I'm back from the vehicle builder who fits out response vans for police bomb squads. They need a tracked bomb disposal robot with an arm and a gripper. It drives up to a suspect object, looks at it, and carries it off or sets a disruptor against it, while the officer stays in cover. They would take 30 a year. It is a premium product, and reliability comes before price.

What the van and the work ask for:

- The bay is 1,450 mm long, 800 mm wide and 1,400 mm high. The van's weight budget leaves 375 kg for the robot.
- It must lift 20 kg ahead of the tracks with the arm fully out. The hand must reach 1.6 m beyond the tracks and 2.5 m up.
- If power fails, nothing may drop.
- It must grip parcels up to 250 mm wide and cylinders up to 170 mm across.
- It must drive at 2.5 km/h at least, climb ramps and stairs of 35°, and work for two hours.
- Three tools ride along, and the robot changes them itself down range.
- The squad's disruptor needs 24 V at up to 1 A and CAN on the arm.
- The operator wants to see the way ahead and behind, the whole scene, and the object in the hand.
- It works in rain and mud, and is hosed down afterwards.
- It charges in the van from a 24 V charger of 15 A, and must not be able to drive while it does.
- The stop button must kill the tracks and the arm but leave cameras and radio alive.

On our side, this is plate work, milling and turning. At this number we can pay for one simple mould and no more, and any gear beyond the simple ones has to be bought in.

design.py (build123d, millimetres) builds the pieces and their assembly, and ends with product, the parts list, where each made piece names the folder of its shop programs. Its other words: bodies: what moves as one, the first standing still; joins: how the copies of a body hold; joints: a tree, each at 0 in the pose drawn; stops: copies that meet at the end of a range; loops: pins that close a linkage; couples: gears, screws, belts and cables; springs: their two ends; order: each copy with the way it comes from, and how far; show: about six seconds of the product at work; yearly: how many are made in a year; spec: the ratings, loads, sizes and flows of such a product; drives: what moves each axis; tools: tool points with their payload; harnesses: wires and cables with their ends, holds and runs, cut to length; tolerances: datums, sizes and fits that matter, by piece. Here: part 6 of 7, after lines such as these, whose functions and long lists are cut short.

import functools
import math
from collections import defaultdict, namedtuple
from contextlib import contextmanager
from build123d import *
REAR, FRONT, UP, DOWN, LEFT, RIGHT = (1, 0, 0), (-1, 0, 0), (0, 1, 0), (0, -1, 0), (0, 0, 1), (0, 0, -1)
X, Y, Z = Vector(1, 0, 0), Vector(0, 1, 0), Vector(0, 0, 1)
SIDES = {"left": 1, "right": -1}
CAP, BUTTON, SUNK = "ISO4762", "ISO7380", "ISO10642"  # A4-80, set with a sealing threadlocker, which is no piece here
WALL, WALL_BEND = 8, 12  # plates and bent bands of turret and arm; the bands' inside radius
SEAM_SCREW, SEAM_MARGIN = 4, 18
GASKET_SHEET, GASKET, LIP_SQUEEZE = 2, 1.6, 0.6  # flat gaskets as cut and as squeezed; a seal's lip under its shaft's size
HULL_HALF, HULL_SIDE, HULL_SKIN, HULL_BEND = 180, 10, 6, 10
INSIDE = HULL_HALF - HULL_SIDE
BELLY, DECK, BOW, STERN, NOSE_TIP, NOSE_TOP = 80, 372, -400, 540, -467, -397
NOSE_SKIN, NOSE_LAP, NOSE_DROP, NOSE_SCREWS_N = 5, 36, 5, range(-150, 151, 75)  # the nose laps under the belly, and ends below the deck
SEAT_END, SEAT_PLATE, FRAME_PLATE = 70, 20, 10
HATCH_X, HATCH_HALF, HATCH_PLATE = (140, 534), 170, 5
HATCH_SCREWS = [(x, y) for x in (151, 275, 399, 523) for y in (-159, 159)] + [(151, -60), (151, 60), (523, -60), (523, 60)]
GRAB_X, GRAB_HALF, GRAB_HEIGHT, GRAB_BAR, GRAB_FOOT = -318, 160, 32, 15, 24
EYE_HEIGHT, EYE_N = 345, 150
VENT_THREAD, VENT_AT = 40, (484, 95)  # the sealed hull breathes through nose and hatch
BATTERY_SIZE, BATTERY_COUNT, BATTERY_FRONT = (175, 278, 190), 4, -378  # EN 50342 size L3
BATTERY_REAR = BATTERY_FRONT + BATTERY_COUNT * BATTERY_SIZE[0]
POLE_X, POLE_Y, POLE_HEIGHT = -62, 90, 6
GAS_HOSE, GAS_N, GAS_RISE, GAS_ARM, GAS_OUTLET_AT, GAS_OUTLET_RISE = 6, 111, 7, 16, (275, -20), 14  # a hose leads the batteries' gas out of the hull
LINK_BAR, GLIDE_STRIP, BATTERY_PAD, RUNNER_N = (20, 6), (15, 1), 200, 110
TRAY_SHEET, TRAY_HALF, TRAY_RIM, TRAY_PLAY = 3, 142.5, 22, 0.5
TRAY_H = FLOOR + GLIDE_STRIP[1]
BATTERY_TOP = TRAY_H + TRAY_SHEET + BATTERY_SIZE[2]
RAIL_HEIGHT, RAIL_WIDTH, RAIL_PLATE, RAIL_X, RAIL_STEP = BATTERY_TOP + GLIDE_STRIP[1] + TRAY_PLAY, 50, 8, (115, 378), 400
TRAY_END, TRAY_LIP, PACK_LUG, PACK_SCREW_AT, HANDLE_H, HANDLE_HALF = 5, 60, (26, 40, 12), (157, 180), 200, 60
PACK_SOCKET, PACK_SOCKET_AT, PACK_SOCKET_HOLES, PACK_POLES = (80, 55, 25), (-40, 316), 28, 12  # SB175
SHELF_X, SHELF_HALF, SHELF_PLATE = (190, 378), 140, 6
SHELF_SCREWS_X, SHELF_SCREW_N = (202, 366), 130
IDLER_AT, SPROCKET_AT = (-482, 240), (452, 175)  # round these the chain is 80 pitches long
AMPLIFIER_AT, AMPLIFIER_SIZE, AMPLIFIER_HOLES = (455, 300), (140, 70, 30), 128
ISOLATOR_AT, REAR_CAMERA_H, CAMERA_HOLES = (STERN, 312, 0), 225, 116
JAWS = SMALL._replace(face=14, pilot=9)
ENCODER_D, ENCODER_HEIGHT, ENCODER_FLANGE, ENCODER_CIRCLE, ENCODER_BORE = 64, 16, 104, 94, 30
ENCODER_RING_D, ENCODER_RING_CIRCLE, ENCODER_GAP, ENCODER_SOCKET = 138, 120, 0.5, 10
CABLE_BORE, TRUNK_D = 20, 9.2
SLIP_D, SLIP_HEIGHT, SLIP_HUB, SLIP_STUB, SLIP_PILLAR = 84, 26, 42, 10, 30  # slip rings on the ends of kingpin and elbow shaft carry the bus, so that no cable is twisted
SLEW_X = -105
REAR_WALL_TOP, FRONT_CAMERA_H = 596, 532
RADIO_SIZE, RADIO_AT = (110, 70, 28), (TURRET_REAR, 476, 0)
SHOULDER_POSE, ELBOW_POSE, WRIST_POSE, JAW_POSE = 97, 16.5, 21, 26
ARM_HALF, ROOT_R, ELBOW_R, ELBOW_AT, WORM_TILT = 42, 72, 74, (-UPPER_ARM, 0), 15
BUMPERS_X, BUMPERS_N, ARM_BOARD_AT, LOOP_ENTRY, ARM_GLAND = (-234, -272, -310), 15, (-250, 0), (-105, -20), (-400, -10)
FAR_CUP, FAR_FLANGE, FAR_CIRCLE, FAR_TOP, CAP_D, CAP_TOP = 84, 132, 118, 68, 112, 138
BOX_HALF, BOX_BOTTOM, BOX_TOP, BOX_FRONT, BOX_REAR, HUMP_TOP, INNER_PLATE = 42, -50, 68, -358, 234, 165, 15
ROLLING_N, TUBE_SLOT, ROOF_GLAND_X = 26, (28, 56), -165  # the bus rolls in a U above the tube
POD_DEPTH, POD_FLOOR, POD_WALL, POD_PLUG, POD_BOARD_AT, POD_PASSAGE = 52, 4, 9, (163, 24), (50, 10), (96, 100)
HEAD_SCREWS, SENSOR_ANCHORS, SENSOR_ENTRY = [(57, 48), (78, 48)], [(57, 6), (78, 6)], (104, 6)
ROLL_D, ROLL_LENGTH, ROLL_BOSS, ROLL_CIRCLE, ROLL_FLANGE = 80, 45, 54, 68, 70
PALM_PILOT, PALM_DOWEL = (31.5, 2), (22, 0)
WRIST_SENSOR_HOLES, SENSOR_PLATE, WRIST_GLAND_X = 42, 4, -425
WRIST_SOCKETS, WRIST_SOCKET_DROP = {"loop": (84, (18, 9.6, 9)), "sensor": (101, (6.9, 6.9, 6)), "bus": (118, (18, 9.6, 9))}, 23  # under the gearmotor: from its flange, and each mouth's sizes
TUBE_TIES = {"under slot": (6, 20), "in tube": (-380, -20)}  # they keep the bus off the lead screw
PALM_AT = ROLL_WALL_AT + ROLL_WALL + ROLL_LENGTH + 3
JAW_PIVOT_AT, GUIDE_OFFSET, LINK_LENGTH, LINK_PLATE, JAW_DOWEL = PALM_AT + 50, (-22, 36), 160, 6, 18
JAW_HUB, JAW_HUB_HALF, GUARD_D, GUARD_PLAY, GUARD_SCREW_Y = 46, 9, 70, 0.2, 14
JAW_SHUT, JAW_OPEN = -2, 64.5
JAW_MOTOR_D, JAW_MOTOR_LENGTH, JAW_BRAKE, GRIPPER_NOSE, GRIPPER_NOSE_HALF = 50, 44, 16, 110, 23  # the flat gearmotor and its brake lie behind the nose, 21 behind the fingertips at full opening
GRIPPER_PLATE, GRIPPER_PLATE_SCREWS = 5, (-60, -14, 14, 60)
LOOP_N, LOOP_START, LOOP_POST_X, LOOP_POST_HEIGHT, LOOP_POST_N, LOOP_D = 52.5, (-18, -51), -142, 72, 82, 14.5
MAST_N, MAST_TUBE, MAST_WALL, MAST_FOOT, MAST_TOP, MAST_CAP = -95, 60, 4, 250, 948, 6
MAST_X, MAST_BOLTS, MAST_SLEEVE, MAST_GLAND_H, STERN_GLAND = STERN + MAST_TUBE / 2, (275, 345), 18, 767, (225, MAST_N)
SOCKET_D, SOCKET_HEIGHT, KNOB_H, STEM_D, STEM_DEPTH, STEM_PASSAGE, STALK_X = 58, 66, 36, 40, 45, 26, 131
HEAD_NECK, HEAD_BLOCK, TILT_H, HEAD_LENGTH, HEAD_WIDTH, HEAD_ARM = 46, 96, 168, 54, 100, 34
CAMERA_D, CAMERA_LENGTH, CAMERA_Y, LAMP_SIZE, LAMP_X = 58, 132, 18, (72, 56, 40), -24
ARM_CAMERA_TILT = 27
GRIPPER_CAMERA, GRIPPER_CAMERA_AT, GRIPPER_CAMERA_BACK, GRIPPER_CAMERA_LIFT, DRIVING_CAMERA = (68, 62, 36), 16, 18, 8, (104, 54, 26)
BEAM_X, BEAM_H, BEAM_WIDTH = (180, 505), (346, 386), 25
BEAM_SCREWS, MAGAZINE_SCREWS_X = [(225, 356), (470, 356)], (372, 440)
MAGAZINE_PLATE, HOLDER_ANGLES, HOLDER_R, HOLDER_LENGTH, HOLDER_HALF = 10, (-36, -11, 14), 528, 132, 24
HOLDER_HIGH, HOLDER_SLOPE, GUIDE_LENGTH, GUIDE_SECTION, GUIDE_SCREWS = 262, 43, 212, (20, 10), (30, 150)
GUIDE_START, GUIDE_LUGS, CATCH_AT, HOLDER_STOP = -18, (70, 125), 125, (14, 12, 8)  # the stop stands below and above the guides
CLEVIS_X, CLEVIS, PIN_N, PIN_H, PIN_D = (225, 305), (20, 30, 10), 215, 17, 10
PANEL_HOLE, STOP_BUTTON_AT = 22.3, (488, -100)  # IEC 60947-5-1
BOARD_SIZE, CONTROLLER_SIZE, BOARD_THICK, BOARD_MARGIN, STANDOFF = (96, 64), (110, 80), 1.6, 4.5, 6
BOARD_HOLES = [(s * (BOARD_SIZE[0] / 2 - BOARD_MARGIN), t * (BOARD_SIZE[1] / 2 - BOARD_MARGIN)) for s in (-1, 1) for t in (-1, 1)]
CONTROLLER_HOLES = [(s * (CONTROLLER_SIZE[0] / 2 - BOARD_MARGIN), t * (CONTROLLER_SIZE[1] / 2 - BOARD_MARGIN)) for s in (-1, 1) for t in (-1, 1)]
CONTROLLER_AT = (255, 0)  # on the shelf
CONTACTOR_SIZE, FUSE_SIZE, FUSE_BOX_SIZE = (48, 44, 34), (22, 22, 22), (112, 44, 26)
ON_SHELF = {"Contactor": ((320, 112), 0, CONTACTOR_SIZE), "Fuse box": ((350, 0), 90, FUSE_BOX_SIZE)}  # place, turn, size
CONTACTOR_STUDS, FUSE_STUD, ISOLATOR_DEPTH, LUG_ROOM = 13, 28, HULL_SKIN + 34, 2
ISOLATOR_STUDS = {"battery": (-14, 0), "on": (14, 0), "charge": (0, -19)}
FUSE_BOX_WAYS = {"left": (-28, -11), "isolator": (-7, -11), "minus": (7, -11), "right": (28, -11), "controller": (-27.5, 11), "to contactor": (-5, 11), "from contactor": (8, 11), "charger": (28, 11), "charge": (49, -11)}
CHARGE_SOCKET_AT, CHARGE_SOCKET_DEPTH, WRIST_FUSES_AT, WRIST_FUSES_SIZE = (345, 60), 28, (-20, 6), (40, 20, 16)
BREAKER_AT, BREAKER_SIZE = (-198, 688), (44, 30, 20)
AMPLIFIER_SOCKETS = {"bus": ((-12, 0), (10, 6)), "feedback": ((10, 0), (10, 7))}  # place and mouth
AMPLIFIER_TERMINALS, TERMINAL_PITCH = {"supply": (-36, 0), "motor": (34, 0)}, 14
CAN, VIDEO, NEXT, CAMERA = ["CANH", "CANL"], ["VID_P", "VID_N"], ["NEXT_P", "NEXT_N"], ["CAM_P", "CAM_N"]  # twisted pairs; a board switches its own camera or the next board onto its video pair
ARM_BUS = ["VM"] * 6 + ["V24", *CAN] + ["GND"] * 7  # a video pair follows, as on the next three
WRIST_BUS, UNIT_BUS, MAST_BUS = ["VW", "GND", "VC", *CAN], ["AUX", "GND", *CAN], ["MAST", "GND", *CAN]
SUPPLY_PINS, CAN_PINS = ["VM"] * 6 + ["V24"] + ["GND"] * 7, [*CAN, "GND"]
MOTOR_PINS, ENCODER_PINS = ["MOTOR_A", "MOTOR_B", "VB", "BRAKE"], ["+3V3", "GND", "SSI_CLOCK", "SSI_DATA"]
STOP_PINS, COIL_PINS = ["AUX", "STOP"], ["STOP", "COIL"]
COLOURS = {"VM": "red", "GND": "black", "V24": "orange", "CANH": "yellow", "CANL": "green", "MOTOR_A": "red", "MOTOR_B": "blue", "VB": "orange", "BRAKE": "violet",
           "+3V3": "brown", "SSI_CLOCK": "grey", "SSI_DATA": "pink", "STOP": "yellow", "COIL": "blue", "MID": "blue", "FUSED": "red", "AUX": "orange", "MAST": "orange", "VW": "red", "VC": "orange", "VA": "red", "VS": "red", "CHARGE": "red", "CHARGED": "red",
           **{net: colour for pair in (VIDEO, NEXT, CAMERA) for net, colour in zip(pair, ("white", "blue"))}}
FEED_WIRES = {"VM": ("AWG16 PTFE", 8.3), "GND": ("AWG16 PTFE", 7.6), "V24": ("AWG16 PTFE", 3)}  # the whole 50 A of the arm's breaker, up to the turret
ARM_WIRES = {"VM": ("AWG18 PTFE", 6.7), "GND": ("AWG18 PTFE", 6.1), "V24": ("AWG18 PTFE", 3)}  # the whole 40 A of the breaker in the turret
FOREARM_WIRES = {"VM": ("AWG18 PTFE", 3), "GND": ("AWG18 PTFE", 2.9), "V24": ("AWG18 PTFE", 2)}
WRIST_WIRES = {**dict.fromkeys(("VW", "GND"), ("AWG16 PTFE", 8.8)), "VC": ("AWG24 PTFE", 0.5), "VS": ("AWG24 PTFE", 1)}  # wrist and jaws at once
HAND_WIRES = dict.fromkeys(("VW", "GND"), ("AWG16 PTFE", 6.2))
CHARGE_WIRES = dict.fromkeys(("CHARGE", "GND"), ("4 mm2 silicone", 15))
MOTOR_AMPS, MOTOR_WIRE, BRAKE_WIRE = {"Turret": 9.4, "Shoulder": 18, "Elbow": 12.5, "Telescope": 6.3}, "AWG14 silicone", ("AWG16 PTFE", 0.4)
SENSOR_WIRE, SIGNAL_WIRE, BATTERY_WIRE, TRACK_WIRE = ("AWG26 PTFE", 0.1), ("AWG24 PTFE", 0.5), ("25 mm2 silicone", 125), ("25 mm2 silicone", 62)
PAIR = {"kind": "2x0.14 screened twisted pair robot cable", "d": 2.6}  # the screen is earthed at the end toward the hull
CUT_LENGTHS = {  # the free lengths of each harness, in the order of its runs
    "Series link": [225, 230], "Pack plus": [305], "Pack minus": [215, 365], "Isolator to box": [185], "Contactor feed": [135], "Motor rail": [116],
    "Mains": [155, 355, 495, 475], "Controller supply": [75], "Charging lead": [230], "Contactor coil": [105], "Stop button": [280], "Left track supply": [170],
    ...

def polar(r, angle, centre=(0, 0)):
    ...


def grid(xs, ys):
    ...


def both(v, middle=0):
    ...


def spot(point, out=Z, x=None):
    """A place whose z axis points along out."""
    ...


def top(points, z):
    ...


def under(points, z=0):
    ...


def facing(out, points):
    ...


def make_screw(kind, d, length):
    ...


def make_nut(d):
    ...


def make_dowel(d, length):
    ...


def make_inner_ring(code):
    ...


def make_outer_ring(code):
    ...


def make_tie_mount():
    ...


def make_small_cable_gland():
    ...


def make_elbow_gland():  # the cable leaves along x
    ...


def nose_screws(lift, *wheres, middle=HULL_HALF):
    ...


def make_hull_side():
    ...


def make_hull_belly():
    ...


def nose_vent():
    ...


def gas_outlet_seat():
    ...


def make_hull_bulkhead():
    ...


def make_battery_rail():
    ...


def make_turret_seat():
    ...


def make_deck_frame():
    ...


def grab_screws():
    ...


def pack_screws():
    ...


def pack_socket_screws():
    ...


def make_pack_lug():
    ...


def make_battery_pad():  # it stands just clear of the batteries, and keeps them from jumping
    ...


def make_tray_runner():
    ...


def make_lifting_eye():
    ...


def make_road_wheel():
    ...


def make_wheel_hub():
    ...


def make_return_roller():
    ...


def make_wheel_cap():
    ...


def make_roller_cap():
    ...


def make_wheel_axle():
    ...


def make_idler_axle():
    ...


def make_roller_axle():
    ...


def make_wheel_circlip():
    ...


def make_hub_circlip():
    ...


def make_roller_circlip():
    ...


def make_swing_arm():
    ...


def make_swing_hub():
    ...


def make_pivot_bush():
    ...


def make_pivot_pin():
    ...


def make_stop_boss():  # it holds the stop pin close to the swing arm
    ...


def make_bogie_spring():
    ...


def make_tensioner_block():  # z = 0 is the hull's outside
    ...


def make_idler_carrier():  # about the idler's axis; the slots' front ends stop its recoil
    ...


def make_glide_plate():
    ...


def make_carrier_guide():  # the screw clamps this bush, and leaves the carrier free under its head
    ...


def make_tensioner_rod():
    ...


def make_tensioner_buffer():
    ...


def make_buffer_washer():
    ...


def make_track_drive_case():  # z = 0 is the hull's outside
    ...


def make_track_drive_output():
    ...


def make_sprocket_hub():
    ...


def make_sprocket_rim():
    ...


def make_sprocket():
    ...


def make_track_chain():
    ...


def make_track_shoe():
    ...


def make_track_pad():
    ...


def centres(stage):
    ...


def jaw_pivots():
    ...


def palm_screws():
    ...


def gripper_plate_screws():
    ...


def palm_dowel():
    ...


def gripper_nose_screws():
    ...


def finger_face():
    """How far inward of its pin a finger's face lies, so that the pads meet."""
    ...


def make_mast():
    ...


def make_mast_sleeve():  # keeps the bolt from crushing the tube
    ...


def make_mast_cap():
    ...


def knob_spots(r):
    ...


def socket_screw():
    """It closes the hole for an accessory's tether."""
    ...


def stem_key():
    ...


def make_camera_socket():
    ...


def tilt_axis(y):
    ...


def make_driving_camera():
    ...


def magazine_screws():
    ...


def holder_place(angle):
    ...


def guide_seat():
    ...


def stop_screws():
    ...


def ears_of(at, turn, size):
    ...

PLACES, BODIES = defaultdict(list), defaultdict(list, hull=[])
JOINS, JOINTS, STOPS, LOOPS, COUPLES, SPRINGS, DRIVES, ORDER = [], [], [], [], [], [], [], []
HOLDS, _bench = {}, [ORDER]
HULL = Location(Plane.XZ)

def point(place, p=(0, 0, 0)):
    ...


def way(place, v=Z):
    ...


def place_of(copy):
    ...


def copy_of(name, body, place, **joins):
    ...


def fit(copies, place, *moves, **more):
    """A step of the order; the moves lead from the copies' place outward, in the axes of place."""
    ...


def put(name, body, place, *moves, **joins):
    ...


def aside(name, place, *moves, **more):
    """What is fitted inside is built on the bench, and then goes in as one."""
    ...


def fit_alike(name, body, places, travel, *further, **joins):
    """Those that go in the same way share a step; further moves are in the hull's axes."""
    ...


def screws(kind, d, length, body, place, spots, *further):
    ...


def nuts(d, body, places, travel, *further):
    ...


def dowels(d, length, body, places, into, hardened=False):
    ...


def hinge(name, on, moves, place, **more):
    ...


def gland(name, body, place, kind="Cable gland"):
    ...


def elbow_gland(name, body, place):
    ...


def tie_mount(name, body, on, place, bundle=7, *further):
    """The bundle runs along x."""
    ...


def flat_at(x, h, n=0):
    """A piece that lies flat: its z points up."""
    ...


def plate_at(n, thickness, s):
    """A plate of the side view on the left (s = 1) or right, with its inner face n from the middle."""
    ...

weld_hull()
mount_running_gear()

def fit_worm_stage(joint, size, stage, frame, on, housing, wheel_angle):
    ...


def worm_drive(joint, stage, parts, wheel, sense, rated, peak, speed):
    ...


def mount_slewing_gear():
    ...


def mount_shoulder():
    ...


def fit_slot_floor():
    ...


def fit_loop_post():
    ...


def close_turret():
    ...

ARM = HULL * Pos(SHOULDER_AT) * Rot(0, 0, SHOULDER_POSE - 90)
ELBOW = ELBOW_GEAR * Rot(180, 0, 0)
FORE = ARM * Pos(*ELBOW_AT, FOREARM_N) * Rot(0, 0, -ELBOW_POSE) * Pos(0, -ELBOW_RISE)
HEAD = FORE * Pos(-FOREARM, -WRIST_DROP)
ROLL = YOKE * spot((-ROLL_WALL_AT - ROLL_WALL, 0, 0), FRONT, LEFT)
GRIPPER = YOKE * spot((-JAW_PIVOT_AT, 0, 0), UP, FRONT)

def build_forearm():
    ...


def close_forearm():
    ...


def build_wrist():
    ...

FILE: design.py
def build_jaw(side, s):
    """s = 1 lies on the gripper's +y; its hinges turn about s z, so that both jaws open with a rising angle."""
    frame, half = GRIPPER * Rot(90 - 90 * s, 0, 0), JAW_HUB_HALF
    drive, guide, finger = f"{side} drive link", f"{side} guide link", f"{side} finger"
    root = lambda offset: frame * Pos(offset[0], centres(JAWS) + offset[1]) * Rot(0, 0, JAW_POSE)
    tip = lambda offset: root(offset) * Pos(LINK_LENGTH, 0) * Rot(0, 0, -JAW_POSE)
    plates = lambda name, body, at, **joins: [put(name, body, at * plate_at(half, LINK_PLATE, k), Z * 20 * k, **joins) for k in both(1)]
    low = Pos(0, 0, -half - LINK_PLATE)
    with aside(f"{side} jaw", frame, Y * 80):
        wheel = put("Jaw wheel", drive, root((0, 0)) * Rot(90 - 90 * s, 0, 0) * Rot(0, 0, 90 / JAWS.teeth))
        for turn in (0, 180):
            put("Jaw guard", "gripper", frame * Pos(0, centres(JAWS)) * Rot(0, turn, 0), Z * 25)
        links = plates("Drive link", drive, root((0, 0)))
        dowels(8, 30, drive, [root((0, 0)) * Pos(JAW_DOWEL, 0) * low], [*links, wheel])
        jaw = put("Finger", finger, tip((0, 0)), X * 60)
        put("Finger pad", finger, tip((0, 0)) * spot((0, -finger_face(), 0), -Y), Z * 10, glue=jaw)
        dowels(8, 30, drive, [tip((0, 0)) * low], links)
        with aside(guide, root(GUIDE_OFFSET), Y * 40):
            links = plates("Guide link", guide, root(GUIDE_OFFSET), press=put("Guide sleeve", guide, root(GUIDE_OFFSET)))
        dowels(8, 30, guide, [tip(GUIDE_OFFSET) * low], links)
    hinge("jaws" if s > 0 else drive, "gripper", drive, root((0, 0)), **({"range": [JAW_SHUT - JAW_POSE, JAW_OPEN - JAW_POSE]} if s > 0 else {}))
    hinge(guide, "gripper", guide, root(GUIDE_OFFSET))
    hinge(finger, drive, finger, tip((0, 0)))
    LOOPS.append({"between": [finger, guide], "at": point(tip(GUIDE_OFFSET)), "axis": way(frame)})
    return wheel


def build_gripper():
    body, half = "gripper", JAWS.box / 2
    with aside("palm", GRIPPER, X * 20):
        housing = put("Gripper body", body, GRIPPER)
        dowels(5, 12, body, [GRIPPER * palm_dowel() * Pos(0, 0, -6)], housing)
    screws(SUNK, 5, 22, body, GRIPPER, palm_screws())
    parts = fit_worm_stage("jaws", "Small", JAWS, GRIPPER * Pos(0, centres(JAWS)) * Rot(180, 0, 0), body, housing, -JAW_POSE - 90 / JAWS.teeth)
    wheels = [build_jaw(side, s) for side, s in SIDES.items()]
    plates = []
    for s in both(1):
        face = GRIPPER * spot((0, 0, s * half), Z * s)
        plates.append(put("Gripper plate", body, face, Z * 20))
        screws(BUTTON, 5, 16, body, face, top(gripper_plate_screws(), GRIPPER_PLATE))
        screws(SUNK, 4, 10, body, face, top(grid([0], both(GUARD_SCREW_Y)), GRIPPER_PLATE))
    put("Gripper nose", body, GRIPPER * spot((GRIPPER_NOSE - WALL, 0, 0), X, Y), Z * 15)
    screws(BUTTON, 3, 12, body, GRIPPER, top(gripper_nose_screws(), half + GRIPPER_PLATE) + under(gripper_nose_screws(), -half - GRIPPER_PLATE))
    for d, points in ((12, jaw_pivots()[::2]), (8, jaw_pivots()[1::2])):
        dowels(d, 50, body, [GRIPPER * s for s in top(points, -half - GRIPPER_PLATE)], plates)
    camera = GRIPPER * Pos(GRIPPER_CAMERA_AT, 0, half + GRIPPER_PLATE)
    ears = grid([0], both(GRIPPER_CAMERA[1] / 2 + 6))
    fit_alike("Camera spacer", body, [camera * s for s in top(ears, 0)], 10)
    put("Gripper camera", body, camera * Pos(0, 0, GRIPPER_CAMERA_LIFT), Z * 30)
    screws(BUTTON, 5, 16, body, camera, top(ears, GRIPPER_CAMERA_LIFT + 3))
    worm_drive("jaws", JAWS, parts, wheels[0], -1, 190, 220, 4.8)
    COUPLES.append({"follows": "right drive link", "drive": "jaws worm", "ratio": -1 / JAWS.teeth, "between": [wheels[1], parts[0]]})


MAST = HULL * flat_at(MAST_X, 0, MAST_N)
MAST_SOCKET, ARM_SOCKET = MAST * Pos(0, 0, MAST_TOP + MAST_CAP), FORE * flat_at(STALK_X, HUMP_TOP)
SHELF = HULL * flat_at(0, RAIL_HEIGHT + RAIL_PLATE + SHELF_PLATE)


def fit_board(name, body, place, holes=BOARD_HOLES):
    fit_alike("Standoff", body, [place * s for s in top(holes, 0)], 10)
    put(name, body, place * Pos(0, 0, STANDOFF), Z * 40)
    screws(CAP, 3, 6, body, place, top(holes, STANDOFF + BOARD_THICK))


def fit_driving_camera(body, place):
    put("Driving camera", body, place, Z * 20)
    screws(CAP, 5, 10, body, place, top(grid(both(CAMERA_HOLES / 2), [0]), 3))


def fit_battery_pack():
    """With the nose off, the pack is unplugged, freed by two screws and drawn out by its handle."""
    front = HULL * spot((BATTERY_FRONT, 0, 0), FRONT, LEFT)
    with aside("battery pack", HULL, X * -820):
        tray = put("Battery tray", "hull", HULL * spot((BATTERY_FRONT, TRAY_H, 0), REAR, RIGHT))
        put("Tray lip", "hull", HULL * spot((BATTERY_REAR, 0, 0), REAR, RIGHT), Z * 20, weld=tray)
        put("Tray front", "hull", front, Z * 20, weld=tray)
        put("Pack handle", "hull", front * Pos(0, HANDLE_H, TRAY_END), Z * 20)
        screws(SUNK, 6, 16, "hull", front, under(grid(both(HANDLE_HALF), [HANDLE_H])))
        put("Pack socket", "hull", front * Pos(0, 0, TRAY_END), Z * 20)
        screws(CAP, 5, 30, "hull", front, top(pack_socket_screws(), TRAY_END + PACK_SOCKET[2]))
        for k in range(BATTERY_COUNT):
            battery = put("Battery", "hull", HULL * flat_at(BATTERY_FRONT + (k + 0.5) * BATTERY_SIZE[0], TRAY_H + TRAY_SHEET), Z * 280)
            put("Gas tee" if k < BATTERY_COUNT - 1 else "Gas elbow", "hull", place_of(battery) * Pos(POLE_X, -GAS_N, BATTERY_SIZE[2]), Z * 12, press=battery)
        for name, x, n in (("series link", -90, 0), ("pack minus", -90, -POLE_Y)):
            tie_mount(name, "hull", "Battery-2", HULL * flat_at(x, BATTERY_TOP, n), 9)
        for k, n in grid((1, 3), both(POLE_Y)):  # minus on the right, plus on the left; the main fuse sits on the front plus link
            link = HULL * flat_at(BATTERY_FRONT + k * BATTERY_SIZE[0] + POLE_X, BATTERY_TOP + POLE_HEIGHT, n)
            put("Battery link", "hull", link, Z * 20)
            for screw in screws(CAP, 6, 16, "hull", link, top(grid(both(BATTERY_SIZE[0] / 2), [0]), LINK_BAR[1])):
                put("Pole cap", "hull", place_of(screw), Z * 10, press=screw)
            if (k, n) == (1, POLE_Y):
                put("Main fuse", "hull", link * Pos(0, 0, LINK_BAR[1]), Z * 20)
            screws(CAP, 6, 8, "hull", link, top([(0, 0)], LINK_BAR[1] + LUG_ROOM))
    screws(CAP, 8, 16, "hull", front, top(pack_screws(), TRAY_END))


def fit_hull_inside():
    stern = lambda h, n: HULL * spot((STERN, h, n), REAR, RIGHT)
    behind = lambda place, depth: place * spot((0, 0, -depth), -Z)
    with aside("mast", HULL, X * 30):
        tube = put("Mast", "hull", MAST)
        fit_alike("Mast sleeve", "hull", [MAST * spot((0, 0, h), X) for h in MAST_BOLTS], MAST_TUBE + 5, weld=tube)
        put("Camera socket", "hull", MAST_SOCKET, Z * 20, weld=put("Mast cap", "hull", MAST * Pos(0, 0, MAST_TOP), Z * 20, weld=tube))
    screws(CAP, 10, 80, "hull", HULL, facing(REAR, [(STERN + MAST_TUBE, h, MAST_N) for h in MAST_BOLTS]))
    fit_alike("Lifting eye", "hull", [stern(EYE_HEIGHT, n) * Rot(0, 0, 90) for n in both(EYE_N)], 20)
    nuts(10, "hull", [behind(stern(*p), HULL_SKIN) for p in grid(MAST_BOLTS, [MAST_N])], 45, Y * 130)
    for s in both(1):
        nuts(10, "hull", [behind(stern(EYE_HEIGHT, s * EYE_N), HULL_SKIN)], 45, Z * -40 * s, Y * 60)
    gland("stern", "hull", stern(*STERN_GLAND), "Small cable gland")
    elbow_gland("mast", "hull", MAST * spot((0, -MAST_TUBE / 2, MAST_GLAND_H), -Y, Z))
    tie_mount("under kingpin", "hull", "Turret seat-1", HULL * spot((SLEW_X + 110, DECK - SEAT_PLATE, 0), DOWN), TRUNK_D)
    tie_mount("under deck", "hull", "Turret seat-1", HULL * spot((SEAT_END - 15, DECK - SEAT_PLATE, 0), DOWN), TRUNK_D)
    for name, x in (("mains front", -290), ("mains rear", 50)):
        tie_mount(name, "hull", "Turret seat-1", HULL * spot((x, DECK - SEAT_PLATE, 120), DOWN), 16)
    fit_driving_camera("hull", stern(REAR_CAMERA_H, 0))
    put("Isolator", "hull", stern(*ISOLATOR_AT[1:]), Z * -62, Y * 100)
    put("Panel nut", "hull", stern(*ISOLATOR_AT[1:]), Z * 35)
    put("Charging socket", "hull", stern(*CHARGE_SOCKET_AT), Z * 35)
    put("Panel nut", "hull", behind(stern(*CHARGE_SOCKET_AT), HULL_SKIN), Z * 45, Y * -60)
    for s in SIDES.values():
        at = HULL * spot((*AMPLIFIER_AT, s * INSIDE), Z * -s)
        put("Traction amplifier", "hull", at, Vector(-4, 0, 55), X * -30, Y * -130 * s)
        screws(CAP, 5, 10, "hull", at, top(grid(both(AMPLIFIER_HOLES / 2), [0]), 3), Z * -40 * s, X * -20, Y * 100)
    fit_battery_pack()
    with aside("electronics", SHELF, Z * 100):
        put("Electronics shelf", "hull", SHELF * Pos(0, 0, -SHELF_PLATE))
        fit_board("Vehicle controller", "hull", SHELF * Pos(CONTROLLER_AT), CONTROLLER_HOLES)
        for name, (at, turn, size) in ON_SHELF.items():
            put(name, "hull", SHELF * Location(at, turn), Z * 20)
            screws(CAP, 5, 10, "hull", SHELF, top(ears_of(at, turn, size), 3))
    screws(BUTTON, 5, 12, "hull", SHELF, top(grid(SHELF_SCREWS_X, both(SHELF_SCREW_N)), 0))


def fit_vent(place, wall):
    put("Hull vent", "hull", place, Z * 15)
    put("Vent nut", "hull", place * spot((0, 0, -wall), -Z), Z * 15)


def close_hull():
    # The drive flanges and the screwed seams without a gasket are bedded in a sealant that doesn't set, which is no piece here
    nose, hatch = HULL * Pos(0, 0, -HULL_HALF), HULL * flat_at(0, DECK + GASKET)
    with aside("nose", nose, X * -120):
        put("Nose gasket", "hull", nose, X * 120, glue=put("Hull nose", "hull", nose))
        put("Gas outlet", "hull", nose * gas_outlet_seat(), Z * 10)
        fit_vent(nose * nose_vent(), NOSE_SKIN)
    screws(BUTTON, 5, 16, "hull", nose, nose_screws(GASKET + NOSE_SKIN, "sides", "brow"))
    screws(SUNK, 5, 12, "hull", nose, nose_screws(GASKET + NOSE_SKIN, "belly"))
    put("Hatch gasket", "hull", HULL * flat_at(0, DECK), Z * 20)
    with aside("hatch", hatch, Z * 60):
        put("Hatch", "hull", hatch)
        put("Stop button", "hull", hatch * Pos(*STOP_BUTTON_AT, HATCH_PLATE), Z * 50)
        put("Panel nut", "hull", hatch * spot(STOP_BUTTON_AT, -Z), Z * 45)
        fit_vent(hatch * Pos(*VENT_AT, HATCH_PLATE), HATCH_PLATE)
    screws(BUTTON, 6, 16, "hull", hatch, top(HATCH_SCREWS, HATCH_PLATE))

def fit_magazine():
    for s in SIDES.values():
        put("Magazine beam", "hull", HULL * plate_at(HULL_HALF, BEAM_WIDTH, s), Y * 60)
        screws(BUTTON, 8, 35, "hull", HULL, facing(Z * s, [(*p, s * (HULL_HALF + BEAM_WIDTH)) for p in BEAM_SCREWS]))
    deck = HULL * flat_at(0, BEAM_H[1] + MAGAZINE_PLATE)
    with aside("magazine", deck, Z * 800):
        base = put("Magazine base", "hull", deck * Pos(0, 0, -MAGAZINE_PLATE))
        clevis = put("Pin clevis", "hull", deck * spot((0, -PIN_N, 0), -Y), Y * 20, weld=base)
        plates = [(deck * holder_place(a) * spot((0, s * HOLDER_HALF + WALL / 2, 0), -Y), s) for a in HOLDER_ANGLES for s in both(1)]
        width, height = GUIDE_SECTION
        for at, s in plates:
            plate = put("Holder plate", "hull", at, Y * 20, weld=base)
            fit_alike("Guide lug", "hull", [at * guide_seat() * spot((x, s * (width + WALL) / 4, 0), Y * s, X * -s) for x in GUIDE_LUGS], 10, weld=plate)
        for k, (at, s) in enumerate(plates):
            put("Holder guide" if k else "Bright holder guide", "hull", at * guide_seat(), Z * 20)
            screws(SUNK, SEAM_SCREW, 20, "hull", at * guide_seat(), top(grid(GUIDE_SCREWS, [0]), height))
            put("Holder catch", "hull", at * guide_seat() * spot((CATCH_AT, -s * width / 2, height / 2), Y * -s), Z * -25)
        for at, _ in plates[::2]:
            end = at * guide_seat() * spot((GUIDE_START + GUIDE_LENGTH, HOLDER_HALF, 0), X, Y)
            put("Holder stop", "hull", end, Z * 20)
            screws(BUTTON, 5, 20, "hull", end, top(stop_screws(), HOLDER_STOP[2]))
    screws(BUTTON, 6, 20, "hull", deck, top(magazine_screws(), 0))
    put("Locking pin", "hull", deck * spot((CLEVIS_X[0], -PIN_N, PIN_H), -X), Z * 100, snap=clevis)
    rail = HULL * spot((GRAB_X - GRAB_BAR / 2, DECK, 0), REAR, RIGHT)
    put("Grab rail", "hull", rail, Y * 30)
    screws(BUTTON, 6, 45, "hull", rail, grab_screws())


def fit_camera_head(name, on, holder, knob, tilt):
    socket = place_of(holder)
    at = socket * Pos(0, 0, SOCKET_HEIGHT)
    looking = at * Pos(0, 0, TILT_H) * Rot(0, -tilt, 0)
    put("Socket grommet", on, at * Pos(0, 0, -STEM_DEPTH - 1), Z * 80, glue=holder)
    screws(CAP, 5, 12, on, socket, [stem_key()])
    screws(CAP, 8, 16, on, socket, [socket_screw()])
    stem, yoke, camera = copy_of("Camera stem", on, at), copy_of("Camera yoke", f"{name} pan", at), copy_of("Camera", f"{name} tilt", looking)
    fit([stem, yoke, camera], at, Z * 60)
    fit_alike(knob, on, [socket * s for s in knob_spots(STEM_D / 2)], 15)
    lamp = looking * Pos(LAMP_X, CAMERA_Y, CAMERA_D / 2 + 2)
    put("Camera lamp", f"{name} tilt", lamp, Z * 20)
    screws(CAP, 5, 10, f"{name} tilt", lamp, top(grid([LAMP_SIZE[0] / 2 + 7], both(10)), 3))
    hinge(f"{name} pan", on, f"{name} pan", at, range=[-180, 180])
    hinge(f"{name} tilt", f"{name} pan", f"{name} tilt", at * tilt_axis(0)[0], range=[tilt - 90, tilt + 90])
    DRIVES.extend({"joint": f"{name} {axis}", "by": by, "rated": 3, "peak": 5, "speed": 45} for axis, by in (("pan", [stem, yoke]), ("tilt", [yoke, camera])))


fit_hull_inside()
mount_slewing_gear()
fit_slot_floor()
mount_shoulder()
fit_loop_post()
build_forearm()
build_wrist()
build_gripper()
fit_camera_head("mast", "hull", "Camera socket-1", "Black clamp knob", 0)
fit_camera_head("arm camera", "forearm", "Camera socket-2", "Red clamp knob", ARM_CAMERA_TILT)
close_hull()
close_turret()
fit_magazine()
close_forearm()


HARNESSES = []


def socket(board, reference, **more):
    return {"board": board, "ref": reference, **more}


def terminal(copy, by, at, out, row=None, frame=None, **more):
    """An end on a bought unit, in the unit's own axes or in those of frame."""
    frame = frame or place_of(copy)
    return {"on": copy, "by": by, "at": point(frame, at), "out": way(frame, out), **({"row": way(frame, row)} if row is not None else {}), **more}


def encoder_plug(k):
    return terminal(f"Encoder stator-{k}", "JST PH 4", (ENCODER_D / 2, 0, ENCODER_SOCKET), X, Y, fitted_in_place=True, after=f"Encoder stator-{k}")


def via(frame, *points):
    """Points in the axes of frame."""
    return [p if isinstance(p, str) else point(frame, p) for p in points]


def links(nets, start="a", end="b", renamed=()):
    """Each net from pin to like pin; renamed: what the last nets are called at the second end."""
    names = nets[:len(nets) - len(renamed)] + list(renamed)
    return [(net, name, f"{start}.{k}", f"{end}.{k}") for k, (net, name) in enumerate(zip(nets, names), 1)]


def conductors(links, sizes=None, paired=True):
    """One wire for each link, but a screened pair for CAN and for video."""
    wires, cables = [], defaultdict(list)
    for net, name, start, end in links:
        (size, amps), label = (sizes or {}).get(net, SIGNAL_WIRE), net if net == name else f"{net}>{name}"
        if paired and net in CAN + VIDEO + NEXT + CAMERA:
            (first, pin), (second, other) = start.split("."), end.split(".")
            cables[first, second, net in CAN].append([label, pin, other, COLOURS[net], 0.05])
        else:
            wires.append([label, start, end, f"{size} {COLOURS[net]}", amps])
    return {"wires": wires, "cables": [{**PAIR, "from": first, "to": second, "cores": cores} for (first, second, _), cores in cables.items()]}


def motor_wires(joint):
    return {**dict.fromkeys(MOTOR_PINS[:2], (MOTOR_WIRE, MOTOR_AMPS[joint])), **dict.fromkeys(MOTOR_PINS[2:], BRAKE_WIRE)}


def harness(name, after, ends, runs, **content):
    """A run lists ends, holds and points, or is a pair of such a list and its further words."""
    lengths, laid, holds = iter(CUT_LENGTHS.get(name, ())), [], {}
    for run, words in (r if isinstance(r, tuple) else (r, {}) for r in runs):
        holds.update({stop: HOLDS[stop] for stop in run if isinstance(stop, str) and stop in HOLDS})
        laid.append({"via": [item for stop in run[:-1] for item in ([stop, next(lengths, 0)] if isinstance(stop, str) else [stop])] + run[-1:], **words})
    HARNESSES.append({"name": name, "after": after, "ends": ends, "holds": holds, "runs": laid, **content})


def lead(name, after, a, b, nets, points=(), sizes=None, renamed=(), **words):
    harness(name, after, {"a": a, "b": b}, [(["a", *points, "b"], words)], **conductors(links(nets, renamed=renamed), sizes, words.get("cover") != "twisted"))


def camera_cable(name, after, a, b, nets, runs):
    cores = [[net, str(k), str(k), COLOURS[net], 1.9 if k < 3 else 0.05] for k, net in enumerate(nets, 1)]
    harness(name, after, {"a": a, "b": {**b, "fitted_in_place": True}}, runs, cables=[{"kind": "6x0.25 screened PUR cable in twisted pairs", "d": 5.8, "from": "a", "to": "b", "cores": cores}])


def wire_hull():
    after, pack, controller = "Button screw M5x12-4", "Cap screw M6x8-4", "Vehicle controller-1"
    link = lambda k, out: terminal(f"Battery link-{k}", "ring M6", (0, 0, LINK_BAR[1]), out, Z)  # each lug has a shrunk boot
    pole = lambda s: terminal("Pack socket-1", "lead", (PACK_SOCKET_AT[0] - PACK_SOCKET[0] / 2, PACK_SOCKET_AT[1] + s * PACK_POLES, PACK_SOCKET[2] / 2), -X)
    contactor = lambda s: terminal("Contactor-1", "ring M6", (s * CONTACTOR_STUDS, 0, CONTACTOR_SIZE[2]), -Y, Z)
    isolator = lambda stud, out: terminal("Isolator-1", "ring M6", (*ISOLATOR_STUDS[stud], -ISOLATOR_DEPTH), out, -Z)
    box = lambda name, by="ferrule", **more: terminal("Fuse box-1", by, (*FUSE_BOX_WAYS[name], FUSE_BOX_SIZE[2]), Z, X, **more)
    sleeved = {"cover": "sleeve"}  # battery leads that cross the edge of a rail or of the shelf
    for name, step, net, a, b, points in (
            ("Series link", pack, "MID", link(1, -Y), link(4, Y), [(-240, 296, -25), "series link", (55, 296, 15)]),
            ("Pack plus", pack, "FUSED", terminal("Main fuse-1", "ring M6", (0, FUSE_STUD, FUSE_SIZE[2]), Y, Z), pole(1), [(-285, 325, -40), (-325, 328, -118), (-375, 328, -128)]),
            ("Pack minus", pack, "GND", link(3, -Y), pole(-1), [(50, 296, -40), (-25, 293, -62), "pack minus", (-170, 304, -118), (-300, 304, -140), (-375, 304, -128)]),
            ("Isolator to box", after, "V24", isolator("on", Y), box("isolator"), [(470, 352, -12), (390, 357, 5)]),
            ("Charge link", after, "CHARGED", isolator("charge", Vector(1, -0.3, 0).normalized()), box("charge"), [(470, 290, -58), (430, 335, -62), (388, 360, -56)]),
            ("Contactor feed", after, "V24", box("to contactor"), contactor(-1), [(318, 354, -30)]),
            ("Motor rail", after, "VM", contactor(1), box("from contactor"), [(336, 350, -48)])):
        lead(name, step, a, b, [net], via(HULL, *points), {net: BATTERY_WIRE}, **(sleeved if name == "Pack minus" else {}))
    plug = terminal("Pack socket-1", "SB175", (PACK_SOCKET_AT[0] + PACK_SOCKET[0] / 2, PACK_SOCKET_AT[1], PACK_SOCKET[2] / 2), X, Y)
    for name in ("mains front", "mains rear"):  # tied before the pack goes in
        HOLDS[name]["after"] = HOLDS["mains rear"]["tie"]
    harness("Mains", HOLDS["mains rear"]["tie"], {name: {**end, "after": after} for name, end in (("a", plug), ("b", isolator("battery", -X)), ("c", box("minus")))},
            [["a", *via(HULL, (-375, 322, 108)), "mains front", "mains rear"], (["mains rear", *via(HULL, (200, 325, 105), (440, 313, 80)), "b"], sleeved),
             ["mains rear", *via(HULL, (125, 320, 70), (160, 315, -20), (210, 322, -55), (290, 347, -58), (350, 360, -35)), "c"]],
            **conductors([("FUSED", "FUSED", "a.1", "b.1"), ("GND", "GND", "a.2", "c.1")], dict.fromkeys(("FUSED", "GND"), BATTERY_WIRE)))
    lead("Controller supply", after, box("controller", "Mini-Fit 2x7"), socket(controller, "J1"), SUPPLY_PINS, via(HULL, (318, 352, 22)), FEED_WIRES)
    lead("Charging lead", after, terminal("Charging socket-1", "lead", (0, 0, -CHARGE_SOCKET_DEPTH), -Z, X), box("charger", pitch=TERMINAL_PITCH), ["CHARGE", "GND"], via(HULL, (420, 362, 20), (365, 364, -20)), CHARGE_WIRES)
    lead("Contactor coil", after, terminal("Contactor-1", "lead", (-CONTACTOR_SIZE[0] / 2, 0, 22), -X), socket(controller, "J8"), COIL_PINS, via(HULL, (262, 322, -70)), cover="twisted")
    lead("Stop button", after, socket(controller, "J7"), terminal("Stop button-1", "screw", (-10, 0, -36), -X, Y, pitch=6), STOP_PINS, via(HULL, (270, 345, 60), (380, 335, 60), (440, 343, 100)), cover="twisted")
    for k, (side, s) in enumerate(SIDES.items(), 1):
        amplifier = lambda name, by: terminal(f"Traction amplifier-{k}", by, (*AMPLIFIER_SOCKETS[name][0], AMPLIFIER_SIZE[2]), Z, Y)
        clamps = lambda name: terminal(f"Traction amplifier-{k}", "ferrule", (*AMPLIFIER_TERMINALS[name], AMPLIFIER_SIZE[2]), Z, Y, pitch=TERMINAL_PITCH)
        motor = lambda x, h, n, out, **more: terminal(f"Track drive case-{k}", "lead", (SPROCKET_AT[0] + x, SPROCKET_AT[1] + h, s * n), out, Z, HULL, **more)
        heavy, title = dict.fromkeys(("VM", "GND", "MOTOR_A", "MOTOR_B"), TRACK_WIRE), side.capitalize()
        lead(f"{title} track supply", after, box(side, pitch=TERMINAL_PITCH), clamps("supply"), ["VM", "GND"], via(HULL, (385, 347, s * 36), (416, 308, s * 80)), heavy)
        lead(f"{title} track motor", after, motor(0, 50, 57, UP), clamps("motor"), MOTOR_PINS[:2], via(HULL, (478, 282, s * 80)), heavy)
        lead(f"{title} track feedback", after, motor(-50, 0, 57, FRONT), amplifier("feedback", "Micro-Fit 2x3"), MOTOR_PINS[2:] + ENCODER_PINS, via(HULL, (385, 215, s * 57), (450, 285, s * 90)), cover="sleeve")
        lead(f"{title} track bus", after, socket(controller, f"J{k + 2}", keyed="by length"), amplifier("bus", "JST XH 3"), CAN_PINS, via(HULL, (290, 322, s * 66), (390, 305, s * 66), (440, 290, s * 105)), cover="twisted")
    camera_cable("Rear camera", after, terminal("Driving camera-1", "lead", (0, 0, 0), -Z), socket(controller, "J6", keyed="by length"), UNIT_BUS + NEXT,
                 [["a", *via(HULL, (480, 235, 0), (400, 320, -2), (350, 366, -2), (305, 352, -10)), "b"]])
    camera_cable("Mast camera", "Camera stem-1", terminal("Camera stem-1", "lead", (0, 0, -STEM_DEPTH), -Z), socket(controller, "J5", keyed="by length"), MAST_BUS + CAMERA,
                 [["a", *via(HULL, (MAST_X, 830, MAST_N - 10), (MAST_X, MAST_GLAND_H + 8, MAST_N), (MAST_X, MAST_GLAND_H, MAST_N + MAST_TUBE / 2)), "mast"],
                  (["mast", *via(HULL, (590, 857, -54), (640, 805, -85), (624, 520, MAST_N), (624, 270, MAST_N)), "stern"], {"cover": "spiral"}),
                  ["stern", *via(HULL, (500, 250, MAST_N), (400, 275, -70), (360, 340, -70), (315, 345, -35)), "b"]])


def lay_gas_hoses():
    fittings = [f"Gas tee-{k}" for k in range(1, BATTERY_COUNT)] + ["Gas elbow-1"]
    mouth = lambda copy, out, rise=GAS_RISE: terminal(copy, "fitting", out * GAS_ARM + Z * rise, out)
    hose = [{"kind": "PU hose 6x4", "d": GAS_HOSE, "from": "a", "to": "b"}]
    for k, (front, rear) in enumerate(zip(fittings, fittings[1:]), 1):
        harness(f"Gas link {k}", fittings[-1], {"a": mouth(front, X), "b": mouth(rear, -X)}, [["a", "b"]], cables=hose)
    harness("Gas hose", "Button screw M5x12-4", {"a": mouth(fittings[0], -X), "b": mouth("Gas outlet-1", X, GAS_OUTLET_RISE)}, [["a", *via(HULL, (-410, 272, 122), (-446, 258, 85)), "b"]], cables=hose)


def wire_turret():
    after, shoulder, turret = "Loop bush-1", "Joint amplifier-1", "Joint amplifier-2"
    window = lambda x, h: [(x, h, -40), (x, h, -80)]
    arch = lambda *points: via(HULL, *((x, h, LOOP_N) for x, h in points))
    plug = lambda board, reference: socket(board, reference, fitted_in_place=True, keyed="by length")
    HOLDS["across slot"]["after"] = HOLDS["across slot"]["tie"]  # looped through its mount at this step, and pulled tight later through the cheek
    lead("Slewing bus", "Set screw-2", socket("Vehicle controller-1", "J2", fitted_in_place=True), terminal("Slip ring rotor-1", "lead", (0, 0, 0), -Z), ARM_BUS + VIDEO,
         [*via(HULL, (180, 345, 0)), "under deck", "under kingpin", *via(HULL, (SLEW_X + 30, 322, 0), (SLEW_X, 360, 0))], FEED_WIRES)
    outlet = Vector(polar(1, 135))
    lead("Turret bus", after, terminal("Slip ring stator-1", "lead", outlet * SLIP_D / 2 + Z * (SLIP_HEIGHT - 6), outlet), plug(shoulder, "J2"), ARM_BUS + VIDEO,
         via(HULL, (-46, 566, -56), (-42, 566, -80), (-48, 575, -122)), FEED_WIRES, cover="ties")
    HOLDS["breaker branch"] = {"at": point(HULL, (-168, 640, -146)), "along": way(HULL, UP)}
    harness("Turret jumper", after, {"a": plug(shoulder, "J1"), "b": plug(turret, "J1"), "f": terminal("Arm breaker-1", "Mini-Fit 2x6", (0, 0, BREAKER_SIZE[2]), Z, X)},
            [["a", *via(HULL, (-152, 595, -134)), "breaker branch"], ["breaker branch", *via(HULL, (-150, 668, -130)), "b"], ["breaker branch", *via(HULL, (-188, 676, -146)), "f"]],
            **conductors(links(ARM_BUS[:6], end="f") + [("VA", "VM", f"f.{k + 6}", f"b.{k}") for k in range(1, 7)] + links(ARM_BUS + NEXT)[6:], {**FEED_WIRES, "VA": ARM_WIRES["VM"]}))
    lead("Turret motor", after, terminal("Turret gearmotor-1", "lead", (-27, 650, -137), UP, X, HULL), plug(turret, "J3"), MOTOR_PINS, via(HULL, (-50, 700, -137), (-95, 690, -140)), motor_wires("Turret"), cover="sleeve")
    lead("Turret encoder", after, encoder_plug(1), plug(turret, "J4"), ENCODER_PINS, via(HULL, (-55, 530, -30), *window(-40, 552), (-36, 610, -88), (-110, 638, -105)), cover="twisted")
    lead("Shoulder motor", after, terminal("Shoulder gearmotor-1", "lead", (-10, 535, 132), UP, X, HULL), plug(shoulder, "J3"), MOTOR_PINS,
         via(HULL, (-8, 558, 100), (-4, 558, 60), "across slot", *window(-8, 560), (-14, 600, -92), (-85, 615, -128)), motor_wires("Shoulder"), cover="sleeve")
    lead("Shoulder encoder", after, encoder_plug(3), plug(shoulder, "J4"), ENCODER_PINS, ["on cheek", *via(HULL, (-160, 570, -108))], cover="twisted")
    lead("Front camera", after, terminal("Driving camera-2", "lead", (0, 0, 0), -Z), plug(shoulder, "J5"), UNIT_BUS + CAMERA, via(HULL, (-210, FRONT_CAMERA_H, 0), (-168, 505, -55), (-140, 505, -100), (-95, 540, -112)), cover="sleeve")
    radio = lambda x, by: terminal("Radio-1", by, (x, RADIO_SIZE[1] / 2, RADIO_SIZE[2] / 2), Y, X)
    lead("Radio", after, radio(0, "lead"), plug(turret, "J5"), UNIT_BUS + CAMERA, via(HULL, (42, FRONT_CAMERA_H, 0), (8, FRONT_CAMERA_H, 0), *window(-20, 553), (-24, 620, -84), (-75, 636, -108)), cover="sleeve")
    harness("Aerial lead", "Aerial-1", {"a": terminal("Aerial-1", "lead", (0, 0, -10), -Z), "b": terminal("Radio-1", "SMA", (-RADIO_SIZE[0] / 2, -22, RADIO_SIZE[2] / 2), -X)},
            [["a", *via(HULL, (92, 490, 96)), "b"]], cables=[{"kind": "RG178 coax", "d": 1.8, "from": "a", "to": "b", "amps": 0.3}])
    HOLDS["loop post"] = {"by": "Loop bush-1", "at": point(place_of("Loop bush-1")), "along": way(place_of("Loop bush-1"))}
    HOLDS["loop end"] = {"by": "Loop elbow-1", "at": point(place_of("Loop elbow-1"), (-18, 0, LOOP_N - ARM_HALF)), "along": way(place_of("Loop elbow-1"), X)}
    harness("Shoulder bus", after, {"a": plug(turret, "J2"), "b": {**plug("Joint amplifier-3", "J2"), "after": "Joint amplifier-3"}},
            [(["a", *via(HULL, (-50, 668, -118), (-32, 640, -90), *window(-30, 568)[::-1], (-20, 550, 25)), "loop start"], {"cover": "ties"}),
             (["loop start", *arch((-28, 727), (-77, 789)), "loop post", *arch((-248, 799), (-341, 761), (-434, 708), (-484, 655), (-462, 612)), "loop end"], {"cover": "conduit 10"}),
             ["loop end", *via(ARM, (*LOOP_ENTRY, 30), (-150, -8, -18)), "b"]], **conductors(links(ARM_BUS + VIDEO), ARM_WIRES))


def wire_arm():
    elbow, telescope, box_open, after = "Joint amplifier-3", "Joint amplifier-4", "Cap screw M8x16-8", "Camera stem-2"
    plug = lambda board, reference, **more: socket(board, reference, fitted_in_place=True, keyed="by length", **more)
    passage = lambda u, v: [(POD_PASSAGE[0] + u, POD_PASSAGE[1] + v, n) for n in (38, 56)]
    lead("Elbow motor", elbow, terminal("Elbow gearmotor-1", "lead", (0, 0, 228), Z), plug(elbow, "J3"), MOTOR_PINS, ["in upper arm", *via(ARM, (-290, 26, -18))], motor_wires("Elbow"), cover="sleeve")
    HOLDS["channel"] = {"by": "Channel grommet-1", "at": point(place_of("Channel grommet-1")), "along": way(FORE, UP)}
    harness("Upper arm bus", HOLDS["elbow cap"]["by"], {"a": plug(elbow, "J1"), "b": terminal("Slip ring stator-2", "lead", (0, 0, SLIP_HEIGHT + 2), Z), "c": plug(elbow, "J4"), "d": encoder_plug(2)},
            [["a", *via(ARM, (-320, -2, -20), (-375, -8, 0)), "upper arm"], ["c", *via(ARM, (-320, -26, -5), (-380, -20, 5)), "upper arm"],
             (["upper arm", *via(ARM, (-450, -10, -100), (-650, -2, -170), (-715, 0, -196)), "elbow cap"], {"cover": "sleeve"}),
             ["elbow cap", *via(ELBOW, (14, 0, CAP_TOP - 11), (44, 0, CAP_TOP - 12), (47, 0, FAR_TOP + 18)), "d"], ["elbow cap", "b"]],
            **conductors(links(ARM_BUS + NEXT, renamed=VIDEO), FOREARM_WIRES))
    HARNESSES[-1]["wires"] += conductors(links(ENCODER_PINS, "c", "d"))["wires"]
    harness("Elbow bus", box_open, {"a": terminal("Slip ring rotor-2", "lead", (0, 0, 0), -Z), "b": plug(telescope, "J2", after=telescope)},
            [["a", *via(ELBOW, (0, 0, -46)), "channel"],
             (["channel", *via(FORE, (0, 114, -47)), "under hump", *via(FORE, (84, 132, 24), *passage(-4, 9), (92, 50, 92)), "b"], {"cover": "ties"})],
            **conductors(links(ARM_BUS + VIDEO), FOREARM_WIRES))
    motor = lambda y: terminal("Telescope gearmotor-1", "lead", (-8, y, -190), -Z)
    lead("Telescope motor", after, motor(8), plug(telescope, "J3"), MOTOR_PINS, via(FORE, (-65, 106, 26), (0, 100, 35), *passage(-10, -2), (66, 30, 92)), motor_wires("Telescope"), cover="sleeve")
    lead("Telescope encoder", after, motor(-8), plug(telescope, "J4"), ENCODER_PINS, via(FORE, (-63, 88, 24), (0, 84, 32), *passage(-4, -11), (45, 55, 82)), cover="twisted")
    HOLDS["camera branch"] = {"at": point(FORE, (116, 140, 20)), "along": way(FORE, (0.6, 0.64, -0.48))}
    harness("Arm camera", after, {"a": terminal("Camera stem-2", "lead", (0, 0, -STEM_DEPTH), -Z), "b": plug(telescope, "J5"), "c": terminal("Accessory socket-1", "solder", (1.5, 0, -10), -Z, X, pitch=3, after="Accessory socket-1")},
            [["a", *via(FORE, (STALK_X - 2, 158, 2)), "camera branch"], ["c", *via(FORE, (180, 147, 4), (140, 149, 8)), "camera branch"],
             (["camera branch", *via(FORE, *passage(10, 4), (80, 58, 82)), "b"], {"cover": "sleeve"})], **conductors(links(UNIT_BUS + CAMERA) + [(net, net, f"c.{k}", f"b.{k + 1}") for k, net in enumerate(UNIT_BUS[1:], 1)]))  # the socket's 24 V comes from its own breaker
    slot, fuses = sum(TUBE_SLOT) / 2, terminal("Wrist fuses-1", "Mini-Fit 2x5", (0, 0, WRIST_FUSES_SIZE[2]), Z, X, after="Wrist fuses-1", fitted_in_place=True)
    sources = {**{net: f"a.{k}" for k, net in enumerate(ARM_BUS + NEXT, 1)}, "VW": "f.9", "VC": "f.10"}
    wrist = lambda name, by: terminal("Wrist gearmotor-1", by, (-WRIST_SOCKET_DROP, 0, WRIST_SOCKETS[name][0]), -X, Y, fitted_in_place=True, keyed="by colour and key", after="Wrist sensor-1")
    HOLDS["fuse branch"] = {"at": point(FORE, (20, 52, 90)), "along": way(FORE, (0.6, 0.8, 0))}
    for name in ("on tube", *TUBE_TIES):  # looped at this step, and pulled tight before the outer plate goes on
        HOLDS[name]["after"] = HOLDS[name]["tie"]
    harness("Telescope bus", box_open, {"a": plug(telescope, "J1", after=telescope), "f": fuses, "b": wrist("bus", "Mini-Fit 2x4"),
                                        "s": terminal("Accessory socket-1", "solder", (-4.5, 0, -10), -Z, X, after="Accessory socket-1")},
            [["a", *via(FORE, (12, 24, 93)), "fuse branch"], ["f", *via(FORE, (-10, 24, 91)), "fuse branch"], (["fuse branch", *via(FORE, (60, 85, 88), *passage(4, -4)[::-1], (40, 122, 33), (-55, 118, ROLLING_N)), "hump"], {"cover": "ties"}),
             (["hump", *via(FORE, (-142, 150, 12), (-165, 125, -10)), "roof"], {"cover": "sleeve"}), ["roof", "under roof"],
             (["under roof", *via(FORE, (90, 50, 2 - ROLLING_N), (116, 50, 1), (92, 49, ROLLING_N)), "on tube"], {"cover": "spiral"}),
             (["on tube", *via(FORE, (slot + 22, 48, ROLLING_N), (slot - 8, 29, ROLLING_N)), *TUBE_TIES, *via(FORE, (-405, -28, 20), (-420, -32, 6)), "b"], {"cover": "sleeve"}),
             (["fuse branch", *via(FORE, (64, 78, 84), *passage(12, -9)[::-1], (118, 140, 28), (145, 150, 14), (185, 145, 8)), "s"], {"cover": "sleeve"})],
            **conductors(links(ARM_BUS[:7], end="f") + [(net, net, sources[net], end) for net, _, _, end in links(WRIST_BUS + NEXT)] + [("VS", "VS", "f.8", "s.1")], {**FOREARM_WIRES, **WRIST_WIRES}))
    lead("Wrist sensor", after, terminal("Wrist sensor-1", "M5 4", (40, 0, 8), X, Y, fitted_in_place=True), wrist("sensor", "Micro-Fit 2x2"), ENCODER_PINS,
         via(HEAD, (92, 6, 62), (*SENSOR_ENTRY, 46), (*SENSOR_ENTRY, 34), (120, 0, 24), (146, -2, 8)), dict.fromkeys(ENCODER_PINS, SENSOR_WIRE), cover="sleeve")
    hybrid = terminal("Roll actuator case-1", "M12 8", (-ROLL_D / 2, 0, 22), -X, Y, exit=way(ROLL, -Z), fitted_in_place=True, amps=12, mm2=1.5)  # a hybrid insert with power contacts
    harness("Wrist loop", after, {"a": wrist("loop", "Mini-Fit 2x4"), "b": hybrid},
            [["a", *via(FORE, (-464, -32, -10), (-440, -26, -20), (WRIST_GLAND_X, -18, -36)), "wrist"], (["wrist", *via(HEAD, (90, 7, -60), (0, 0, -62)), "b"], {"cover": "sleeve"})], **conductors(links(WRIST_BUS + NEXT), HAND_WIRES))
    slot, plate = PALM_AT + 7 - JAW_PIVOT_AT, JAWS.box / 2 + GRIPPER_PLATE
    output = "Roll actuator output-1"  # both leads are soldered to its tags and sleeved before the palm goes on
    tags = lambda z: terminal(output, "solder", (PALM_AT + PALM_PILOT[1] - JAW_PIVOT_AT, 0, z), X, Y, GRIPPER, pitch=2.5, after=output)
    lead("Gripper camera", after, tags(2), terminal("Gripper camera-1", "lead", (-GRIPPER_CAMERA[0] / 2 - GRIPPER_CAMERA_BACK, 0, 24), -X, Y), ["VC", "GND", *NEXT],
         via(GRIPPER, (slot - 3, 0, 17), (slot - 14, 0, 45)), HAND_WIRES, cover="twisted")
    lead("Jaws motor", after, tags(-2), terminal("Jaws gearmotor-1", "lead", (72, 0, JAW_MOTOR_D / 2), Z, Y, GRIPPER), ["VW", "GND", *CAN],
         via(GRIPPER, (slot + 2, 0, 17), (-20, 0, plate + 4), (30, 0, plate + 4), (60, 0, plate + 13)), HAND_WIRES, cover="twisted")
    for k, name in enumerate(("Mast lamp", "Arm lamp"), 1):
        lead(name, f"Camera lamp-{k}", terminal(f"Camera lamp-{k}", "lead", (LAMP_SIZE[0] / 2, 0, 20), X, Y), terminal(f"Camera-{k}", "lead", (44, CAMERA_Y, CAMERA_D / 2), Z, Y), UNIT_BUS[:2], cover="sleeve")


wire_hull()
lay_gas_hoses()
wire_turret()
wire_arm()

if __name__ == "__main__":
    assembly = Compound(children=[
        *[at * make_hull_belly() for at in PLACES["Hull belly"]],  # Hull belly
        *[at * make_hull_bulkhead() for at in PLACES["Hull bulkhead"]],  # Hull bulkhead
        *[at * make_hull_side() for at in PLACES["Hull side"]],  # Hull side
        *[at * make_stop_boss() for at in PLACES["Stop boss"]],  # Stop boss
        *[at * make_battery_rail() for at in PLACES["Battery rail"]],  # Battery rail
        *[at * make_pack_lug() for at in PLACES["Pack lug"]],  # Pack lug
        *[at * make_turret_seat() for at in PLACES["Turret seat"]],  # Turret seat
        *[at * make_deck_frame() for at in PLACES["Deck frame"]],  # Deck frame
        *[at * make_battery_pad() for at in PLACES["Battery pad"]],  # Battery pad
        *[at * make_tray_runner() for at in PLACES["Tray runner"]],  # Tray runner
        *[at * make_screw(BUTTON, 6, 10) for at in PLACES["Button screw M6x10"]],  # Button screw M6x10
        *[at * make_glide_plate() for at in PLACES["Glide plate"]],  # Glide plate
        *[at * make_tensioner_block() for at in PLACES["Tensioner block"]],  # Tensioner block
        *[at * make_tensioner_rod() for at in PLACES["Tensioner rod"]],  # Tensioner rod
        *[at * make_nut(12) for at in PLACES["Nut M12"]],  # Nut M12
        *[at * make_buffer_washer() for at in PLACES["Buffer washer"]],  # Buffer washer
        *[at * make_tensioner_buffer() for at in PLACES["Tensioner buffer"]],  # Tensioner buffer
        *[at * make_idler_carrier() for at in PLACES["Idler carrier"]],  # Idler carrier
        *[at * make_idler_axle() for at in PLACES["Idler axle"]],  # Idler axle
        *[at * make_screw(BUTTON, 10, 30) for at in PLACES["Button screw M10x30"]],  # Button screw M10x30
        *[at * make_carrier_guide() for at in PLACES["Carrier guide"]],  # Carrier guide
        *[at * make_screw(BUTTON, 10, 45) for at in PLACES["Button screw M10x45"]],  # Button screw M10x45
        *[at * make_dowel(12, 35) for at in PLACES["Dowel pin 12x35"]],  # Dowel pin 12x35
        *[at * make_pivot_pin() for at in PLACES["Pivot pin"]],  # Pivot pin
        *[at * make_nut(16) for at in PLACES["Nut M16"]],  # Nut M16
        *[at * make_swing_arm() for at in PLACES["Swing arm"]],  # Swing arm
        *[at * make_wheel_axle() for at in PLACES["Wheel axle"]],  # Wheel axle
        *[at * make_swing_hub() for at in PLACES["Swing hub"]],  # Swing hub
        *[at * make_pivot_bush() for at in PLACES["Pivot bush"]],  # Pivot bush
        *[at * make_wheel_circlip() for at in PLACES["Wheel circlip"]],  # Wheel circlip
        *[at * make_bogie_spring() for at in PLACES["Bogie spring"]],  # Bogie spring
        *[at * make_track_drive_case() for at in PLACES["Track drive case"]],  # Track drive case
        *[at * make_track_drive_output() for at in PLACES["Track drive output"]],  # Track drive output
        *[at * make_screw(CAP, 8, 20) for at in PLACES["Cap screw M8x20"]],  # Cap screw M8x20
        *[at * make_sprocket_hub() for at in PLACES["Sprocket hub"]],  # Sprocket hub
        *[at * make_sprocket_rim() for at in PLACES["Sprocket rim"]],  # Sprocket rim
        *[at * make_sprocket() for at in PLACES["Sprocket"]],  # Sprocket
        *[at * make_screw(CAP, 8, 60) for at in PLACES["Cap screw M8x60"]],  # Cap screw M8x60
        *[at * make_screw(CAP, 8, 40) for at in PLACES["Cap screw M8x40"]],  # Cap screw M8x40
        *[at * make_roller_axle() for at in PLACES["Roller axle"]],  # Roller axle
        *[at * make_road_wheel() for at in PLACES["Road wheel"]],  # Road wheel
        *[at * make_wheel_hub() for at in PLACES["Wheel hub"]],  # Wheel hub
        *[at * make_hub_circlip() for at in PLACES["Hub circlip"]],  # Hub circlip
        *[at * make_inner_ring("6204") for at in PLACES["Bearing 6204 inner ring"]],  # Bearing 6204 inner ring
        *[at * make_outer_ring("6204") for at in PLACES["Bearing 6204 outer ring"]],  # Bearing 6204 outer ring
        *[at * make_wheel_cap() for at in PLACES["Wheel cap"]],  # Wheel cap
        *[at * make_return_roller() for at in PLACES["Return roller"]],  # Return roller
        *[at * make_inner_ring("6002") for at in PLACES["Bearing 6002 inner ring"]],  # Bearing 6002 inner ring
        *[at * make_outer_ring("6002") for at in PLACES["Bearing 6002 outer ring"]],  # Bearing 6002 outer ring
        *[at * make_roller_circlip() for at in PLACES["Roller circlip"]],  # Roller circlip
        *[at * make_roller_cap() for at in PLACES["Roller cap"]],  # Roller cap
        *[at * make_track_chain() for at in PLACES["Track chain"]],  # Track chain
        *[at * make_track_shoe() for at in PLACES["Track shoe"]],  # Track shoe
        *[at * make_track_pad() for at in PLACES["Track pad"]],  # Track pad
        *[at * make_screw(SUNK, 5, 12) for at in PLACES["Countersunk screw M5x12"]],  # Countersunk screw M5x12
        *[at * make_mast() for at in PLACES["Mast"]],  # Mast
        *[at * make_mast_sleeve() for at in PLACES["Mast sleeve"]],  # Mast sleeve
        *[at * make_mast_cap() for at in PLACES["Mast cap"]],  # Mast cap
        *[at * make_camera_socket() for at in PLACES["Camera socket"]],  # Camera socket
        *[at * make_screw(CAP, 10, 80) for at in PLACES["Cap screw M10x80"]],  # Cap screw M10x80

        *[at * make_lifting_eye() for at in PLACES["Lifting eye"]],  # Lifting eye
        *[at * make_nut(10) for at in PLACES["Nut M10"]],  # Nut M10
        *[at * make_small_cable_gland() for at in PLACES["Small cable gland"]],  # Small cable gland
        *[at * make_elbow_gland() for at in PLACES["Elbow gland"]],  # Elbow gland
        *[at * make_tie_mount() for at in PLACES["Tie mount"]],  # Tie mount
        *[at * make_driving_camera() for at in PLACES["Driving camera"]],  # Driving camera
